Our customers build small assembly and packing machines, and they need a mini pneumatic pen cylinder to push parts into chutes, fold flaps and lift suction cups.
We plan to sell 100,000 a year of this size.

1. It is double-acting, of the 10 mm bore size, with a stroke of 20 mm (+1/0). It is at most 105 mm long over everything with the rod in.
2. At 0.5 MPa it works against 24 N in either direction, and it carries up to 2 kg upright. Loads act along the rod; the machine guides any side load.
3. It runs at 50 to 800 mm/s. At both ends it stops by itself 0.1 kg of total moving mass at 800 mm/s, or 2 kg at 150 mm/s.
4. The supply is air filtered to 40 micrometres, at 0.15 to 0.7 MPa. Proof pressure is 1.2 MPa. The surroundings are at -20 to 70 °C.
5. It mounts in an 8.2 mm hole in a panel 2 to 3 mm thick, by an M8 x 1 thread and nut. With the rod in, its tip stands 28 mm ahead of the face that seats on the panel. The rod end has 15 mm of M4 x 0.7 thread and comes with two nuts.
6. Both air connections face the same side and take M5 x 0.8 fittings. These have a 4 mm stud and a gasket that seals on a flat face.
7. Magnetic switches that the customer straps to the outside must be able to read the end positions.
8. Units stand in rows at 16 mm pitch, whichever way their ports face. One weighs at most 35 g with its nuts.
9. Aim for a works cost of 10 dollars or less. A worn unit is replaced whole; nobody repairs it.

# The design

**What 10 mm of bore has to do**

The bore gives 78.5 mm², so the push is 39.3 N at 0.5 MPa and 55 N at 0.7 MPa. An M4 rod end suggests a 4 mm rod, which leaves 66 mm² and a pull of 33 N. The 24 N load takes 61% of the push and 73% of the pull; the rest covers friction and acceleration. Two kilograms weigh 19.6 N.

Stopping is the harder case. 0.1 kg at 800 mm/s carries ½ x 0.1 x 0.8² = 0.032 J, and 2 kg at 150 mm/s carries 0.023 J. I design both stops for 0.035 J. At proof pressure each cover is pushed off with 1.2 x 78.5 = 94 N.

**Spending the length**

Ahead of the mounting shoulder, 28 mm is fixed. Behind it come the front block (11.5), its spigot (5), the travel (20.5), the front bumper (1), the piston stack (12.9), the proud part of the rear bumper (0.6), the rear spigot (5) and the rear block (9.5). That makes 66 mm, and 94 mm in all.

Air cushions would stop more energy, but 6 mm at each end, less the bumpers' 1.6 mm, would use nearly all of the 11 mm that is left, and they add needle valves. Elastomer bumpers are shorter and cheaper.

**Closing the barrel for good**

- **Tie rods** don't fit. Inside the 16 mm circle that the pitch allows, an M2 rod beside an 11 mm barrel has its centre at 6.5 mm, and its 4 mm nut reaches 8.5 mm.
- **Threads** of 0.5 mm pitch would take 0.27 mm of the barrel's 0.5 mm wall, and would leave the two ports facing wherever the threads stop.
- **Rolling** suits a unit that nobody opens, and costs two short operations. The tube's end is turned 0.9 mm inward at 45° onto a cone of the spigot, and a thin lip of the cover is folded over it.

To open the turned-in end, about 0.5 mm² in section, its hoop must yield: 2π x 0.5 x 205 MPa = 640 N. That is well above 94 N, and above the estimated 270 N blow at the rear stop.

The spigot is 10.04 mm in a 10 mm bore. This centres the tube but can't be trusted to seal, because the tube yields after growing about 205/193,000 x 10.5 = 0.011 mm. So each spigot carries an 8 x 1 O-ring in a groove 8.5 mm across. The gland is 0.75 mm deep for a stretched cord of about 0.97 mm, a squeeze of 23%.

The barrel is drawn 304 tube, honed. Carbon steel would shield the magnet. Hoop stress at proof is 1.2 x 10 / (2 x 0.5) = 12 MPa.

**Two covers from one bar**

A full 12 mm square measures 17 mm over its corners and would foul its neighbour at 16 mm pitch. I round the corners to 14 mm and keep the flats, which seat the gaskets. At 200,000 covers a year an extrusion die pays, and it saves milling flats on round bar. Both covers are sawn from this bar, turned, tapped and anodised. The material is 6061-T6: in steel the covers alone would weigh about 25 g, and the unit about 44 g.

The rod runs directly in the front cover's reamed 4 mm bore, on a 3.95 mm shank. A bush with a 0.75 mm wall would leave only 0.6 mm under the M8 thread's root, and it is one more piece to pay for.

**Air past the rod seal and the bumpers**

The front port breaks into a 6 mm bore round the rod. The rod seal, a 4 x 7 x 2 U-cup, is pushed in through this bore and snaps out behind a 0.5 mm step. Pressure then holds it against the front wall of its groove.

The rear port passes the axis, so a 1.2 mm axial passage meets it without a cross drilling. At 800 mm/s the air in that passage moves at 78.5 x 0.8 / 1.13 = 56 m/s, far below the speed of sound.

**A piston built round a magnet**

A 9 x 5 x 2 mm ring magnet needs a piston in two halves. The piston's hub passes through the magnet and butts on the magnet holder, so the clamping load misses the brittle ring. A squeezed rubber washer takes up the play. Both halves are turned in 303, which is austenitic and lets the field out.

They are 9.6 mm across and clear the bore by 0.2 mm a side. A split acetal ring of 9.85 mm carries them. Two U-cups face away from each other. I prefer them to O-rings, whose constant squeeze costs friction when 0.15 MPa gives only 9.9 N of pull.

The push enters a shoulder of the rod, and the pull enters its riveted tail. At the front stop I estimate a blow of up to 360 N. Through the 3 mm seat that is 360/7.07 = 51 MPa, and on the rivet's 5.5 mm² it is 65 MPa. At the rear stop about 270 N presses the rod's shoulder onto 2.5 mm² of the piston, which is 108 MPa. The 304 rod stands 205 MPa in a single blow; fatigue at the seat's sharp inner corner is still to be worked out. Its ends are extruded from wire and its thread is rolled.

**Stopping in 0.6 mm**

The bumpers are moulded TPU. The front one is stretched onto the rod against the piston. The rear one snaps into an undercut of its cover and stands 0.6 mm proud. I estimate that it gives 0.40 to 0.56 mm at 0.035 J, depending on the grade's stiffness.

Each has two vents of 1.6 x 0.3 mm. Without them the parked piston would feel air only over the rear bumper's 2 mm hole: 1.6 N at 0.5 MPa.

**Assembly and service**

1. Fit the rod seal, rear bumper, spigot O-rings and front piston seal to their parts.
2. Slide the front cover onto the rod from its tail, so the thread never passes the seal.
3. Add the front bumper, piston, magnet, washer and holder, and rivet the tail.
4. Fit the wear ring and rear seal, then the barrel, then the rear cover with its port in line.
5. Roll both joints, test for leaks, and run on the nickel-plated nuts.

The seals, magnet, washer, O-rings and rod nuts are bought. The unit is greased for life and has no cables.

**Check against the brief**

1. Stroke and length: the length is met, 94 mm against 105 mm. The stroke is drawn at 20.5 mm, midway between 20 and 21 mm; tolerances and the bumpers' give have yet to be summed against the 0.5 mm either side.
2. Load: to be tested. The piston's area gives 39.3 N and 33 N against 24 N, which leaves 9 N for seal friction and acceleration on the pull.
3. Speed and stopping: to be tested. The rear bumper may use 0.56 of its 0.6 mm, and that leaves out the air, whose 46 N at 0.7 MPa can add 0.026 J over this travel. The estimate must include it before release; if the bumper then bottoms, it needs a stiffer grade or must stand prouder. Heavier or faster loads need an outside shock absorber.
4. Pressure: the barrel's stress at proof is low, 12 MPa against 205 MPa. Grains of 40 micrometres pass the bumpers' 0.3 mm vents. Leakage, starting at 0.15 MPa and the temperature range are to be tested.
5. Mounting: met. A 3 mm panel and the 4 mm nut take 7 of the nose's 8 mm. The tip stands at 28 mm, and the rod has its 15 mm of M4 thread and two nuts.
6. Ports: met for thread and side, both M5 x 0.8 on one side. The gasket's seal is to be tested, as the 7.2 mm wide flat leaves it only 0.9 mm a side round the countersink. At the front the rod lies 4.03 mm below the flat, so a 4 mm stud relies on its gasket to stay clear; the buyer must tell us its squeezed thickness.
7. Switches: the magnet runs 1 mm below the barrel's outside. Switching is to be tested.
8. Pitch: missed where a port faces its neighbour. The units themselves clear each other, 14 mm across the widest corners, but only 3 to 4 mm is left over such a port, which is no room for a fitting. A question to the buyer: can all ports be turned out of the row, or may the pitch grow where they can't, to 13 mm plus the height of the fitting and its tube? The model below has neither change yet. Mass: met by estimate, about 28 g against 35 g.
9. Cost: not costed; pieces, tooling and assembly must be priced against the 10 dollars. The shared extrusion, rolled joints, bushless guide and moulded bumpers serve it.

Other trade-offs: there is no wiper, so dust reaches the guide; if a wear test shows harm, the front cover needs one. The rod is free to spin, and it loses its position when the air goes. A 2 kg load carried upright could then drop 20.5 mm onto a hand, so the cylinder's instructions, still to be written, must require the machine to keep hands out from under a raised load with a guard, or to hold the load mechanically.

design.py (build123d, millimetres) builds the pieces and their assembly, and ends with product, the parts list, where each made piece names the folder of its shop programs. Its other words: bodies: what moves as one, the first standing still; joins: how the copies of a body hold; joints: a tree, each at 0 in the pose drawn; flexible: thin and springy; stops: copies that meet at the end of a range; order: each copy with the way it comes from, and how far; show: about six seconds of the product at work; stands: false if it is held, hung or bolted down; mounted: what a wall, door or bench holds; set: formed after fitting; yearly: how many are made in a year; spec: the ratings, loads, sizes and flows of such a product; drives: what moves each axis; tools: tool points with their payload.

FILE: design.py
"""Pen-size air cylinder: double-acting, 10 bore, 20 stroke, magnetic piston, side ports."""
from math import radians, sin, sqrt, tan

from build123d import *


# Main sizes. Stations run along the axis from the tip of the retracted rod.
BORE = 10
STROKE = 20
TRAVEL = STROKE + 0.5  # the middle of the rated 20 +1/0
ROD_D = 4
LENGTH = 74 + STROKE
SHOULDER_AT = 28

# Covers
SQUARE = 12
CORNER_D = 14
CORNER_CHAMFER = 0.3
FRONT_BLOCK = 11.5
REAR_BLOCK = 9.5
NOSE_D, NOSE_PITCH, NOSE_LENGTH = 8, 1, 8  # M8 x 1, for a panel hole of 8.2
NOSE_THREAD = 7  # a plain pilot follows, with the tool's radius in place of an undercut in the shoulder
NOSE_CHAMFER = 0.7
SPIGOT_LENGTH = 5
SPIGOT_D = BORE + 0.04  # pressed into the barrel before rolling
LEAD_IN = 0.3
PRESS_LEAD = LEAD_IN * tan(radians(30))  # radial size of a 30 degree lead-in

# Ports: M5 x 0.8, for fittings with a stud of 4 that seal on the flat
PORT_D, PORT_PITCH, PORT_DRILL = 5, 0.8, 4.2
PORT_SINK_D = 5.4
FRONT_PORT_AT = 7.5  # behind the mounting shoulder
REAR_PORT_AT = 5  # ahead of the rear face
PORT_THREAD = 4.4  # full thread
PORT_TAP_DEPTH = PORT_THREAD + 2 * PORT_PITCH  # with the tap's lead
PORT_DEPTH = PORT_TAP_DEPTH + 1.5 * PORT_PITCH  # with room for chips the rear port passes the axis, and needs no cross drilling

# Air ways
RING_GAP_D = 6  # round the rod; the rod seal goes in through it unfolded, and snaps out behind the step of its groove
CHAMBER_D, CHAMBER_DEPTH = 2, 5.5  # no wider than the hole of the bumper that sits over it
PASSAGE_D = 1.2  # opens into the rear port, below the fitting's stud
DRILL_POINT = 118

# Barrel and its rolled joints, measured from the face of each block.
# An O-ring on each spigot seals in the honed bore. The tube's end is rolled onto the cone behind it, and the cover's lip locks it there.
BARREL_D = 11
WALL = (BARREL_D - BORE) / 2
NECK_D, NECK_AT, NECK_BLEND = 9.2, 0.2, 0.25  # the corner between flank and lip, and its radius
FLANK_D = 12.4
SEAM_AT, SEAM_DEPTH = 1.8, 0.2
TUCK = 0.9  # the tube's end goes in at 45 degrees under the lip
FIN_D, FIN_TIP = 11.6, 0.3  # before rolling the lip stands upright, as a shoulder for the tube
FIN_ROOT_D, FIN_GAP = 9.5, 0.4  # the groove between that fin and the block
O_RING_ID, O_RING_CORD = 8, 1  # NBR 70, ISO 3601-1 class B
O_GROOVE_D, O_GROOVE, O_GROOVE_AT = 8.5, 1.4, 2.6  # static radial gland, with a land on each side that centres the tube
O_GROOVE_BREAK = 0.1
MOUTH_LEAD, MOUTH_ANGLE = 0.3, 30  # radial size and slope of the tube's lead-in, which takes the stretched O-ring

# Rod
ROD_PLAY = 0.05  # in the reamed guide; the anodising leaves 0.03 to 0.04
ROD_PITCH, ROD_THREAD = 0.7, 15  # M4 x 0.7, 6g
TIP_CHAMFER = 0.5
THREAD_OVERRUN = 0.9  # rolled past its rated length, so that the parked rear nut keeps about three turns
RELIEF_D, RELIEF_END = 3.1, 16.5  # under the nuts
SEAT_D = 3
SEAT_PRESS = 0.03  # also shuts the air's way along the rod
SHOULDER_LEAD = 0.1  # radial size of the lead-in on which guide and seal go onto the shank
ROD_SOCKET = 2  # the rod's shoulder lies this deep in the piston
RIVET_D, RIVET_ANGLE = 4, 60

# Piston stack
PISTON_D = 9.6  # clear of the bore: the wear ring carries the piston
END_LAND, LAND = 0.9, 0.8
SEAL_GROOVE_D, SEAL_GROOVE = 7, 2.2
EDGE_BREAK = 0.15
MAGNET_OD, MAGNET_ID, MAGNET_LENGTH = 9, 5, 2
WASHER_FREE, WASHER_FITTED = 1, 0.8
WASHER_OD = 8  # leaves the squeezed rubber room to spread, clear of the bore
HUB_D = MAGNET_ID - 0.2
WEAR_OD, WEAR_WALL, WEAR_WIDTH, WEAR_SPLIT = BORE - 0.15, 0.8, 1.4, 1
WEAR_GROOVE_D, WEAR_GROOVE, WEAR_LAND = WEAR_OD - 2 * WEAR_WALL, WEAR_WIDTH + 0.2, 0.7

# U-cup seals
CUP_HEIGHT, CUP_HEEL, CUP_NOTCH = 2, 1.3, 1.1
CUP_LIP, CUP_SQUEEZE = 0.4, 0.2  # tip width and preload of each lip
ROD_GROOVE_D, ROD_GROOVE, ROD_GROOVE_AT = 7, 2.5, 1.7  # behind the mounting shoulder

# Bumpers
FRONT_BUMPER_OD, FRONT_BUMPER_ID, FRONT_BUMPER = 9.3, 3.7, 1
REAR_BUMPER_OD, REAR_BUMPER_ID, REAR_BUMPER = 5.9, 2, 2
FLANGE_D, FLANGE = 6.7, 0.6  # the rear bumper snaps in by it; its undercut leaves a wall under the O-ring's groove
POCKET_D, UNDERCUT_D, UNDERCUT = REAR_BUMPER_OD + 0.2, FLANGE_D + 0.2, FLANGE + 0.2
BUMPER_PROUD = 0.6
BUMPER_CHAMFER = 0.2
VENT_COUNT, VENT_WIDTH, VENT_DEPTH = 2, 1.6, 0.3  # air reaches the whole piston at the stops

# Nuts
MOUNT_NUT_AF, MOUNT_NUT = 11, 4
MOUNT_NUT_AT, MOUNT_NUT_TURN = 23, 10
ROD_NUT_AF, ROD_NUT = 7, 3  # M4, within the 2.9 to 3.2 of ISO 4032
ROD_NUT_AT, ROD_NUT_TURNS = 11, (17, 6)
NUT_CHAMFER_ANGLE = 30
NUT_SINK = 0.2

# Stations that follow
AXIS_HEIGHT = SQUARE / 2
FRONT_JOINT_AT = SHOULDER_AT + FRONT_BLOCK
REAR_JOINT_AT = LENGTH - REAR_BLOCK
GAP = REAR_JOINT_AT - FRONT_JOINT_AT
PISTON_AT = FRONT_JOINT_AT + SPIGOT_LENGTH + TRAVEL + FRONT_BUMPER
PISTON_HEAD = END_LAND + SEAL_GROOVE + LAND
PISTON_LENGTH = PISTON_HEAD + MAGNET_LENGTH + WASHER_FITTED
HOLDER_AT = PISTON_AT + PISTON_LENGTH
HOLDER_GROOVE_AT = WEAR_LAND + WEAR_GROOVE + LAND
HOLDER_LENGTH = HOLDER_GROOVE_AT + SEAL_GROOVE + END_LAND
ROD_LENGTH = HOLDER_AT + HOLDER_LENGTH
ROD_SHOULDER_AT = PISTON_AT + ROD_SOCKET
RIVET_DEPTH = (RIVET_D - SEAT_D) / 2 / tan(radians(RIVET_ANGLE / 2))
BUMPER_SEAT = REAR_BUMPER - BUMPER_PROUD
TUCK_STEP = WALL * sin(radians(45))
BEND_AT = SEAM_AT + SEAM_DEPTH
BEND_INSIDE_AT = BEND_AT + WALL * tan(radians(22.5))
TUBE_END_AT = BEND_AT - TUCK
MOUTH_LENGTH = MOUTH_LEAD / tan(radians(MOUTH_ANGLE))
O_RING_AT = O_GROOVE_AT + O_GROOVE / 2
RELIEF_AT = ROD_THREAD + THREAD_OVERRUN + (ROD_D - RELIEF_D) / 2


def point_length(d):
    """Length of a twist drill's point."""
    return d / 2 / tan(radians(DRILL_POINT / 2))


def half_section(points):
    """A closed outline of (radius, z) points, to be revolved about Z. A third value rounds that corner."""
    with BuildSketch(Plane.XZ) as sketch:
        with BuildLine():
            Polyline(*(point[:2] for point in points), close=True)
        make_face()
        for r, z, *blend in points:
            if blend:
                fillet(sketch.vertices().sort_by_distance((r, z, 0))[0], *blend)
    return sketch.sketch


def shifted(points, by, way=1):
    """An outline set at z = by, running along +Z or, with way -1, along -Z."""
    return [(r, by + way * z, *blend) for r, z, *blend in points]


def cover_section():
    """The extruded bar of both covers."""
    with BuildSketch() as sketch:
        Circle(CORNER_D / 2)
        Rectangle(SQUARE, SQUARE, mode=Mode.INTERSECT)
    return sketch.sketch


def tube_end():
    """The rolled end of the barrel as (radius, distance from the block): outside of the bend, both corners of its edge, inside of the bend."""
    r = BARREL_D / 2
    return [(r, BEND_AT, WALL), (r - TUCK, TUBE_END_AT), (r - TUCK - TUCK_STEP, TUBE_END_AT + TUCK_STEP), (BORE / 2, BEND_INSIDE_AT)]


def spigot_outline():
    """From the groove that takes the tube's end to the end of the spigot."""
    r = SPIGOT_D / 2
    return [*tube_end()[1:3], (r, BEND_INSIDE_AT + r - BORE / 2), (r, SPIGOT_LENGTH - 2 * LEAD_IN), (r - LEAD_IN, SPIGOT_LENGTH)]


def o_ring_groove():
    """The spigot's O-ring groove with its broken edges, as (radius, distance from the block)."""
    r, root, c = SPIGOT_D / 2, O_GROOVE_D / 2, O_GROOVE_BREAK
    start, end = O_GROOVE_AT, O_GROOVE_AT + O_GROOVE
    return [(r, start - c), (r - c, start), (root, start), (root, end), (r - c, end), (r, end + c)]


def rolled_joint():
    """A cover's outline from its block to the end of its spigot, with the lip rolled over the tube's end."""
    return [(FLANK_D / 2, 0), (NECK_D / 2, NECK_AT, NECK_BLEND), (BARREL_D / 2, SEAM_AT - SEAM_DEPTH), (BARREL_D / 2 - SEAM_DEPTH, SEAM_AT), *spigot_outline()]


def open_joint():
    """The same outline as turned: the lip is an upright fin, which the roller folds by 45 degrees."""
    root, tip = FIN_ROOT_D / 2, FIN_D / 2
    flank_end = NECK_AT * (FLANK_D - FIN_ROOT_D) / (FLANK_D - NECK_D)
    return [(FLANK_D / 2, 0), (root, flank_end), (root, flank_end + FIN_GAP), (tip, TUBE_END_AT - FIN_TIP), (tip, TUBE_END_AT), *spigot_outline()]


def block_outline(length):
    """The block from z = 0, with the lathe's chamfer on its corners."""
    r, c = CORNER_D / 2, CORNER_CHAMFER
    return [(r - c, 0), (r + c, 2 * c), (r + c, length - 2 * c), (r - c, length)]


def nose_outline():
    """From the end of the nose to the mounting shoulder at z = 0."""
    return [(NOSE_D / 2 - NOSE_CHAMFER, -NOSE_LENGTH), (NOSE_D / 2, NOSE_CHAMFER - NOSE_LENGTH), (NOSE_D / 2, 0)]


def port_plane(z):
    """On the port face, looking out of it."""
    return Plane(origin=(0, -SQUARE / 2, z), x_dir=(1, 0, 0), z_dir=(0, -1, 0))


def make_front_cover(joint=None):
    """Origin on the mounting shoulder, +Z toward the barrel, port toward -Y."""
    joint = shifted(joint or rolled_joint(), FRONT_BLOCK)
    end = FRONT_BLOCK + SPIGOT_LENGTH
    groove_end = ROD_GROOVE_AT + ROD_GROOVE
    with BuildPart() as cover:
        extrude(cover_section().moved(Pos(Z=-NOSE_LENGTH)), NOSE_LENGTH + end)
        revolve(half_section([(0, -NOSE_LENGTH), *nose_outline(), *block_outline(FRONT_BLOCK), *joint, (0, end)]), Axis.Z, mode=Mode.INTERSECT)
        revolve(half_section(shifted(o_ring_groove(), FRONT_BLOCK)), Axis.Z, mode=Mode.SUBTRACT)
        # rod guide, seal groove and ring gap
        revolve(half_section([
            (0, -NOSE_LENGTH), (ROD_D / 2 + EDGE_BREAK, -NOSE_LENGTH), (ROD_D / 2, EDGE_BREAK - NOSE_LENGTH),
            (ROD_D / 2, ROD_GROOVE_AT - point_length(2 * EDGE_BREAK)), (ROD_D / 2 + EDGE_BREAK, ROD_GROOVE_AT),
            (ROD_GROOVE_D / 2, ROD_GROOVE_AT), (ROD_GROOVE_D / 2, groove_end),
            (RING_GAP_D / 2, groove_end), (RING_GAP_D / 2, end - LEAD_IN), (RING_GAP_D / 2 + PRESS_LEAD, end), (0, end)]), Axis.Z, mode=Mode.SUBTRACT)
        with Locations(port_plane(FRONT_PORT_AT)):
            CounterSinkHole(PORT_D / 2, PORT_SINK_D / 2, PORT_TAP_DEPTH, 90)
    return cover.part


def make_rear_cover(joint=None):
    """Origin on the rear face, +Z toward the barrel, port toward -Y."""
    joint = shifted(joint or rolled_joint(), REAR_BLOCK)
    end = REAR_BLOCK + SPIGOT_LENGTH
    chamber_at = end - CHAMBER_DEPTH
    rim, floor = POCKET_D / 2, end - BUMPER_SEAT
    with BuildPart() as cover:
        extrude(cover_section(), end)
        revolve(half_section([(0, 0), *block_outline(REAR_BLOCK), *joint, (0, end)]), Axis.Z, mode=Mode.INTERSECT)
        revolve(half_section(shifted(o_ring_groove(), REAR_BLOCK)), Axis.Z, mode=Mode.SUBTRACT)
        # axial air way
        revolve(half_section([
            (0, end), (CHAMBER_D / 2, end), (CHAMBER_D / 2, chamber_at), (PASSAGE_D / 2, chamber_at - point_length(CHAMBER_D - PASSAGE_D)),
            (PASSAGE_D / 2, REAR_PORT_AT), (0, REAR_PORT_AT)]), Axis.Z, mode=Mode.SUBTRACT)
        # undercut pocket for the bumper, with no boss in its middle, so that the grooving bar can enter
        revolve(half_section([
            (0, end), (rim + LEAD_IN, end), (rim, end - LEAD_IN), (rim, floor + UNDERCUT), (UNDERCUT_D / 2, floor + UNDERCUT),
            (UNDERCUT_D / 2, floor), (0, floor)]), Axis.Z, mode=Mode.SUBTRACT)
        with Locations(port_plane(REAR_PORT_AT)):
            CounterSinkHole(PORT_D / 2, PORT_SINK_D / 2, PORT_TAP_DEPTH, 90)
            Hole(PORT_DRILL / 2, PORT_DEPTH)
    return cover.part


def make_barrel():
    """Origin on the face of the front block; both ends as rolled, with the lead-in of each mouth turned in."""
    bend, edge, (r, z), bend_inside = tube_end()
    across, along = (size * sin(radians(45)) for size in (MOUTH_LEAD, MOUTH_LENGTH))
    front = [bend, edge, (r + across, z - across), (r + along, z + along), bend_inside]
    rear = shifted(reversed(front), GAP, -1)
    with BuildPart() as barrel:
        revolve(half_section(front + rear), Axis.Z)
    return barrel.part


def make_barrel_seal():
    """Drawn free; it is stretched onto the groove's floor, and the bore squeezes it."""
    with BuildPart() as seal:
        Torus((O_RING_ID + O_RING_CORD) / 2, O_RING_CORD / 2)
    return seal.part


def groove(at, width, d):
    """A groove in the piston's rim, as points of its outline."""
    return [(PISTON_D / 2, at), (d / 2, at), (d / 2, at + width), (PISTON_D / 2, at + width)]


def rod_outline():
    """From the tip to the start of the piston seat. The shank is plain, as the rod seal goes on over its rear end."""
    r, shank = ROD_D / 2, (ROD_D - ROD_PLAY) / 2
    return [(r - TIP_CHAMFER, 0), (r, TIP_CHAMFER), (r, ROD_THREAD + THREAD_OVERRUN), (RELIEF_D / 2, RELIEF_AT), (RELIEF_D / 2, RELIEF_END),
            (shank, RELIEF_END + TIP_CHAMFER), (shank, ROD_SHOULDER_AT - LEAD_IN), (shank - SHOULDER_LEAD, ROD_SHOULDER_AT),
            ((SEAT_D + SEAT_PRESS) / 2, ROD_SHOULDER_AT)]


def make_piston_rod():
    """Origin at the tip; the tail as riveted into the magnet holder."""
    seat = (SEAT_D + SEAT_PRESS) / 2
    with BuildPart() as rod:
        revolve(half_section([(0, 0), *rod_outline(), (seat, ROD_LENGTH - RIVET_DEPTH), (RIVET_D / 2, ROD_LENGTH), (0, ROD_LENGTH)]), Axis.Z)
    return rod.part


def make_piston():
    """Origin on the rod-side face. The hub carries the magnet and keeps the riveting load off it."""
    r, hub, c = PISTON_D / 2, HUB_D / 2, EDGE_BREAK
    with BuildPart() as piston:
        revolve(half_section([
            (0, 0), (r - LEAD_IN, 0), (r, LEAD_IN), *groove(END_LAND, SEAL_GROOVE, SEAL_GROOVE_D), (r, PISTON_HEAD - c), (r - c, PISTON_HEAD),
            (hub, PISTON_HEAD), (hub, PISTON_LENGTH - LEAD_IN), (hub - PRESS_LEAD, PISTON_LENGTH), (0, PISTON_LENGTH)]), Axis.Z)
        with Locations(Plane.YX):
            CounterSinkHole(ROD_D / 2, ROD_D / 2 + LEAD_IN, ROD_SOCKET, 90)
        with Locations(Plane.YX.offset(-ROD_SOCKET)):
            CounterSinkHole(SEAT_D / 2, SEAT_D / 2 + EDGE_BREAK, PISTON_LENGTH, DRILL_POINT)
    return piston.part


def make_magnet_holder():
    """Origin on the face toward the magnet. It carries the wear ring and the rear seal."""
    r, c = PISTON_D / 2, EDGE_BREAK
    with BuildPart() as holder:
        revolve(half_section([
            (SEAT_D / 2 + PRESS_LEAD, 0), (r - c, 0), (r, c), *groove(WEAR_LAND, WEAR_GROOVE, WEAR_GROOVE_D),
            *groove(HOLDER_GROOVE_AT, SEAL_GROOVE, SEAL_GROOVE_D), (r, HOLDER_LENGTH - LEAD_IN), (r - LEAD_IN, HOLDER_LENGTH),
            (RIVET_D / 2, HOLDER_LENGTH), (SEAT_D / 2, HOLDER_LENGTH - RIVET_DEPTH), (SEAT_D / 2, LEAD_IN)]), Axis.Z)
    return holder.part


def ring(outer, inner, length):
    with BuildPart() as part:
        with BuildSketch():
            Circle(outer / 2)
            Circle(inner / 2, mode=Mode.SUBTRACT)
        extrude(amount=length)
    return part.part


def make_magnet():
    return ring(MAGNET_OD, MAGNET_ID, MAGNET_LENGTH)


def make_magnet_washer():
    """Drawn free; the holder squeezes it to its fitted thickness."""
    return ring(WASHER_OD, MAGNET_ID, WASHER_FREE)


def u_cup(inner, outer):
    """Heel on z = 0, lips toward +Z, drawn free: each lip stands into the face that it seals on."""
    mid = (inner + outer) / 4
    a, b = inner / 2 - CUP_SQUEEZE, outer / 2 + CUP_SQUEEZE
    waist = CUP_HEIGHT - CUP_NOTCH
    with BuildPart() as cup:
        revolve(half_section([
            (mid - CUP_HEEL / 2, 0), (mid + CUP_HEEL / 2, 0), (mid + CUP_HEEL / 2, waist), (b, CUP_HEIGHT - CUP_LIP), (b, CUP_HEIGHT), (b - CUP_LIP, CUP_HEIGHT),
            (mid, waist), (a + CUP_LIP, CUP_HEIGHT), (a, CUP_HEIGHT), (a, CUP_HEIGHT - CUP_LIP), (mid - CUP_HEEL / 2, waist)]), Axis.Z)
    return cup.part


def make_piston_seal():
    return u_cup(SEAL_GROOVE_D, BORE)


def make_rod_seal():
    return u_cup(ROD_D, ROD_GROOVE_D)


def make_wear_ring():
    """Split, so that it springs over the land into its groove."""
    with BuildPart() as wear_ring:
        with BuildSketch():
            Circle(WEAR_OD / 2)
            Circle(WEAR_GROOVE_D / 2, mode=Mode.SUBTRACT)
            Rectangle(WEAR_OD, WEAR_SPLIT, align=(Align.MIN, Align.CENTER), mode=Mode.SUBTRACT)
        extrude(amount=WEAR_WIDTH)
    return wear_ring.part


def bumper(outer, inner, height):
    """Seat on z = 0; the striking face has radial air vents."""
    with BuildPart() as part:
        with BuildSketch():
            Circle(outer / 2)
            Circle(inner / 2, mode=Mode.SUBTRACT)
        extrude(amount=height)
        chamfer(part.edges().group_by(Axis.Z)[-1].sort_by(SortBy.RADIUS)[-1], BUMPER_CHAMFER)
        with BuildSketch(Plane.XY.offset(height)):
            with PolarLocations((outer + inner) / 4, VENT_COUNT, 90):
                Rectangle(outer / 2, VENT_WIDTH)
        extrude(amount=-VENT_DEPTH, mode=Mode.SUBTRACT)
    return part.part


def make_front_bumper():
    """Drawn free; it is stretched onto the shank and lies against the piston."""
    return bumper(FRONT_BUMPER_OD, FRONT_BUMPER_ID, FRONT_BUMPER)


def make_rear_bumper():
    with BuildPart() as part:
        add(bumper(REAR_BUMPER_OD, REAR_BUMPER_ID, REAR_BUMPER))
        add(ring(FLANGE_D, REAR_BUMPER_ID, FLANGE))
    return part.part


def nut_outline(across_flats, height):
    """The outside of a nut before its flats, chamfered at both ends."""
    face, corner = across_flats / 2 - EDGE_BREAK, across_flats / sqrt(3)
    rise = (corner - face) * tan(radians(NUT_CHAMFER_ANGLE))
    return [(face, 0), (corner, rise), (corner, height - rise), (face, height)]


def hex_nut(thread, across_flats, height):
    r = thread / 2
    with BuildPart() as nut:
        with BuildSketch():
            RegularPolygon(across_flats / 2, 6, major_radius=False)
        extrude(amount=height)
        revolve(half_section([(r + NUT_SINK, 0), *nut_outline(across_flats, height), (r + NUT_SINK, height), (r, height - NUT_SINK), (r, NUT_SINK)]), Axis.Z, mode=Mode.INTERSECT)
    return nut.part


def make_mounting_nut():
    return hex_nut(NOSE_D, MOUNT_NUT_AF, MOUNT_NUT)


def make_rod_nut():
    return hex_nut(ROD_D, ROD_NUT_AF, ROD_NUT)


def rearward(station):
    """On the cylinder's axis, with the piece's +Z toward the rear."""
    return Location((station, 0, AXIS_HEIGHT), (0, 90, 0))


def forward(station):
    """On the cylinder's axis, with the piece's +Z toward the rod tip."""
    return Location((station, 0, AXIS_HEIGHT), (0, -90, 0))


def turned(angle):
    """Sets a corner of a nut so far above the side of the ports."""
    return Rot(Z=-90 - angle)


if __name__ == "__main__":
    barrel_seal, piston_seal, rod_nut = make_barrel_seal(), make_piston_seal(), make_rod_nut()
    assembly = Compound(children=[
        rearward(SHOULDER_AT) * make_front_cover(),  # Front cover-1
        rearward(FRONT_JOINT_AT) * make_barrel(),  # Barrel-1
        forward(LENGTH) * make_rear_cover(),  # Rear cover-1
        rearward(FRONT_JOINT_AT + O_RING_AT) * barrel_seal,  # Barrel seal-1
        forward(REAR_JOINT_AT - O_RING_AT) * barrel_seal,  # Barrel seal-2
        rearward(SHOULDER_AT + ROD_GROOVE_AT) * make_rod_seal(),  # Rod seal-1
        forward(REAR_JOINT_AT - SPIGOT_LENGTH + BUMPER_SEAT) * make_rear_bumper(),  # Rear bumper-1
        rearward(MOUNT_NUT_AT) * turned(MOUNT_NUT_TURN) * make_mounting_nut(),  # Mounting nut-1
        rearward(0) * make_piston_rod(),  # Piston rod-1
        forward(PISTON_AT) * make_front_bumper(),  # Front bumper-1
        rearward(PISTON_AT) * make_piston(),  # Piston-1
        forward(PISTON_AT + END_LAND + SEAL_GROOVE) * piston_seal,  # Piston seal-1
        rearward(PISTON_AT + PISTON_HEAD) * make_magnet(),  # Magnet-1
        rearward(PISTON_AT + PISTON_HEAD + MAGNET_LENGTH) * make_magnet_washer(),  # Magnet washer-1
        rearward(HOLDER_AT) * make_magnet_holder(),  # Magnet holder-1
        rearward(HOLDER_AT + WEAR_LAND + (WEAR_GROOVE - WEAR_WIDTH) / 2) * Rot(Z=180) * make_wear_ring(),  # Wear ring-1
        rearward(HOLDER_AT + HOLDER_GROOVE_AT) * piston_seal,  # Piston seal-2
        rearward(ROD_NUT_AT) * turned(ROD_NUT_TURNS[0]) * rod_nut,  # Rod nut-1
        rearward(ROD_NUT_AT + ROD_NUT) * turned(ROD_NUT_TURNS[1]) * rod_nut,  # Rod nut-2
    ])


def thread(male, d, pitch, start, end):
    return {"male": male, "d": d, "pitch": pitch, "from": start, "to": end}


def port_thread(z):
    return thread(False, PORT_D, PORT_PITCH, [0, -SQUARE / 2, z], [0, PORT_THREAD - SQUARE / 2, z])


FROM_FRONT, FROM_REAR = [-1, 0, 0], [1, 0, 0]

# Supply: filtered air, 0.15 to 0.7 MPa, from the machine's five-port valve. The rear port extends, the front port retracts.
# The unit has no cables or boards; the piston's magnet trips switches that the user straps to the barrel.
product = {
    "name": "Pen-size air cylinder, 10 bore x 20 stroke",
    "yearly": 100000,
    "pieces": {
        "Front cover": {"folder": "front_cover", "material": "aluminium 6061-T6", "finish": "matt anodised aluminium", "set": True,
                        "threads": [thread(True, NOSE_D, NOSE_PITCH, [0, 0, -NOSE_LENGTH], [0, 0, NOSE_THREAD - NOSE_LENGTH]), port_thread(FRONT_PORT_AT)]},
        "Rear cover": {"folder": "rear_cover", "material": "aluminium 6061-T6", "finish": "matt anodised aluminium", "set": True,
                       "threads": [port_thread(REAR_PORT_AT)]},
        "Barrel": {"folder": "barrel", "material": "stainless steel 304", "finish": "stainless steel", "set": True},
        "Piston rod": {"folder": "piston_rod", "material": "stainless steel 304", "finish": "polished stainless steel", "set": True,
                       "threads": [thread(True, ROD_D, ROD_PITCH, [0, 0, 0], [0, 0, RELIEF_AT])]},
        "Piston": {"folder": "piston", "material": "stainless steel 303", "finish": "stainless steel"},
        "Magnet holder": {"folder": "magnet_holder", "material": "stainless steel 303", "finish": "stainless steel"},
        "Wear ring": {"folder": "wear_ring", "material": "acetal (POM)", "finish": "white plastic", "flexible": True},
        "Front bumper": {"folder": "front_bumper", "material": "TPU", "finish": "#d9b45a plastic"},
        "Rear bumper": {"folder": "rear_bumper", "material": "TPU", "finish": "#d9b45a plastic"},
        "Mounting nut": {"folder": "mounting_nut", "material": "cold-heading steel C10C", "finish": "nickel",
                         "threads": [thread(False, NOSE_D, NOSE_PITCH, [0, 0, 0], [0, 0, MOUNT_NUT])]},
        "Rod nut": {"bought": "hexagon nut M4, 7 across flats, 3 thick, nickel-plated", "material": "steel", "finish": "nickel", "grams": 0.7,
                    "threads": [thread(False, ROD_D, ROD_PITCH, [0, 0, 0], [0, 0, ROD_NUT])]},
        "Barrel seal": {"bought": f"ORING {O_RING_ID}x{O_RING_CORD}", "material": "rubber NBR", "finish": "black rubber"},
        "Rod seal": {"bought": "pneumatic U-cup rod seal 4 x 7 x 2, NBR 70", "material": "rubber NBR", "finish": "black rubber", "grams": 0.05},
        "Piston seal": {"bought": "pneumatic U-cup piston seal 10 x 7 x 2, NBR 70", "material": "rubber NBR", "finish": "black rubber", "grams": 0.08},
        "Magnet": {"bought": "ring magnet NdFeB N35 9 x 5 x 2, axial, nickel-plated", "material": "sintered NdFeB", "finish": "nickel", "grams": 0.66},
        "Magnet washer": {"bought": "flat rubber washer 5 x 8 x 1, NBR 70", "material": "rubber NBR", "finish": "black rubber", "grams": 0.04},
    },
    # The three nuts stand as shipped and count with their links; in use they are turned to clamp the panel and lock the load
    "bodies": {
        "body": ["Front cover-1", "Barrel-1", "Rear cover-1", "Barrel seal-1", "Barrel seal-2", "Rod seal-1", "Rear bumper-1", "Mounting nut-1"],
        "rod": ["Piston rod-1", "Front bumper-1", "Piston-1", "Piston seal-1", "Magnet-1", "Magnet washer-1", "Magnet holder-1",
                "Wear ring-1", "Piston seal-2", "Rod nut-1", "Rod nut-2"],
    },
    "joins": [
        # each spigot is pressed in; one roller turns the tube's end into the groove, and a second folds the fin over it
        ["Barrel-1", "Front cover-1", "crimp"],
        ["Barrel-1", "Rear cover-1", "crimp"],
        ["Rear bumper-1", "Rear cover-1", "snap"],
        ["Front bumper-1", "Piston rod-1", "press"],
        ["Piston-1", "Piston rod-1", "press"],
        ["Magnet holder-1", "Piston rod-1", "press"],
        ["Piston rod-1", "Magnet holder-1", "stake"],
        ["Wear ring-1", "Magnet holder-1", "snap"],
    ],
    # Air drives the slide; the round rod is free to spin.
    "joints": [{"name": "rod", "type": "turn-slide", "on": "body", "moves": "rod", "at": [SHOULDER_AT, 0, AXIS_HEIGHT], "axis": FROM_FRONT,
                "range": {"slide": [0, TRAVEL]}}],
    "stops": [
        {"joint": "rod.slide", "at": 0, "between": ["Magnet holder-1", "Rear bumper-1"]},
        {"joint": "rod.slide", "at": TRAVEL, "between": ["Front bumper-1", "Front cover-1"]},
    ],
    # One rating stands for both ways: it is the push at 0.5 and 0.7 MPa, and the pull is 33.0 and 46.2 N
    "drives": [{"joint": "rod.slide", "by": ["Barrel-1", "Piston-1"], "rated": 39.3, "peak": 55, "speed": 800, "brake": False}],
    # The load acts along the rod; a side load needs a guide of its own.
    # Top speed and full payload are separate limits. The bumpers take 0.035 J: 0.1 kg at 800 mm/s, or 2 kg throttled to 180 mm/s.
    # More than that needs a shock absorber on the machine.
    "tools": [{"on": "Piston rod-1", "at": [0, 0, AXIS_HEIGHT], "payload_kg": 2}],
    # Seals, guide, shank and bore are greased for life. Rings are stretched over a cone into their grooves, drawn as a straight push
    "order": [
        # A thin sleeve carries the rod seal past the port, heel first, and a plunger pushes it out into its groove.
        {"group": "front end", "steps": [
            {"put": ["Front cover-1"]},
            {"put": ["Rod seal-1"], "from": FROM_REAR, "travel": 20},
            {"put": ["Barrel seal-1"], "from": FROM_REAR, "travel": 10}]},
        {"group": "rear end", "steps": [
            {"put": ["Rear cover-1"]},
            {"put": ["Rear bumper-1"], "from": FROM_FRONT, "travel": 10},
            {"put": ["Barrel seal-2"], "from": FROM_FRONT, "travel": 10}]},
        {"group": "sealed piston", "steps": [
            {"put": ["Piston-1"]},
            {"put": ["Piston seal-1"], "from": FROM_FRONT, "travel": 10}]},
        # A collet holds the rod just behind its thread. The front end goes on from the tail, over a cone on the seat,
        # with the seal's lips trailing: the thread passes neither guide nor seal.
        {"put": ["Piston rod-1"]},
        {"put": ["@front end"], "from": FROM_REAR, "travel": 65},
        {"put": ["Front bumper-1"], "from": FROM_REAR, "travel": 20},
        {"put": ["@sealed piston"], "from": FROM_REAR, "travel": 20},
        {"put": ["Magnet-1"], "from": FROM_REAR, "travel": 15},
        {"put": ["Magnet washer-1"], "from": FROM_REAR, "travel": 15},
        {"put": ["Magnet holder-1"], "from": FROM_REAR, "travel": 15},
        # the rod's tail is riveted here, before the last rings go on
        {"put": ["Wear ring-1"], "from": FROM_REAR, "travel": 15},
        {"put": ["Piston seal-2"], "from": FROM_REAR, "travel": 10},
        # A split tapered sleeve leads the piston seals in, and the tube's own mouths the greased O-rings.
        # The press lines up the ports by the flats, and stops at the length over both blocks, where the tube's ends meet the fins.
        {"put": ["Barrel-1"], "from": FROM_REAR, "travel": 50},
        {"put": ["@rear end"], "from": FROM_REAR, "travel": 15},
        # both joints are rolled shut here, for good, and the unit is tested for leaks
        {"put": ["Mounting nut-1"], "from": FROM_FRONT, "travel": 30},
        {"put": ["Rod nut-2"], "from": FROM_FRONT, "travel": 20},
        {"put": ["Rod nut-1"], "from": FROM_FRONT, "travel": 20},
    ],
    "show": [
        {"move": {"rod.turn": 180}, "seconds": 0.8},
        {"move": {"rod.slide": TRAVEL}, "seconds": 1.5},
        {"move": {"rod.slide": 0}, "seconds": 1.5},
        *[{"move": {"rod.slide": end}, "seconds": 0.55} for end in (TRAVEL, 0, TRAVEL, 0)],
    ],
    "stands": False,
    "mounted": ["Front cover-1"],
    "spec": {
        "size": [LENGTH, None, SQUARE],
        "grams": 28,
        "mates": [["Front cover-1", "M8x1"], ["Front cover-1", "M5"], ["Rear cover-1", "M5"], ["Piston rod-1", "M4"]],
        "work": [{"drive": "rod.slide", "by": "fluid", "out": "rod.slide", "travel": TRAVEL, "newtons": 24, "rated": 39.3}],
        # proof pressure, the full push at 0.7 MPa, and the pull of a load that the front bumper stops with 0.035 J
        "loads": [{"in": "Barrel-1", "bar": 12}, {"on": "Piston rod-1", "newtons": 55, "way": FROM_REAR, "at": [0, 0, AXIS_HEIGHT]},
                  {"on": "Piston rod-1", "newtons": 360, "way": FROM_FRONT, "at": [0, 0, AXIS_HEIGHT]}],
        # each port's way ends in its own chamber, and the air leaves by the same port
        "flows": [
            {"of": "air", "bar": 7, "bore": PASSAGE_D, "in": [LENGTH - REAR_PORT_AT, 1 - SQUARE / 2, AXIS_HEIGHT],
             "out": [ROD_LENGTH + BUMPER_PROUD, 0, AXIS_HEIGHT]},
            {"of": "air", "bar": 7, "in": [SHOULDER_AT + FRONT_PORT_AT, 1 - SQUARE / 2, AXIS_HEIGHT],
             "out": [PISTON_AT - STROKE / 2, -(BORE + ROD_D) / 4, AXIS_HEIGHT]},
        ],
    },
}
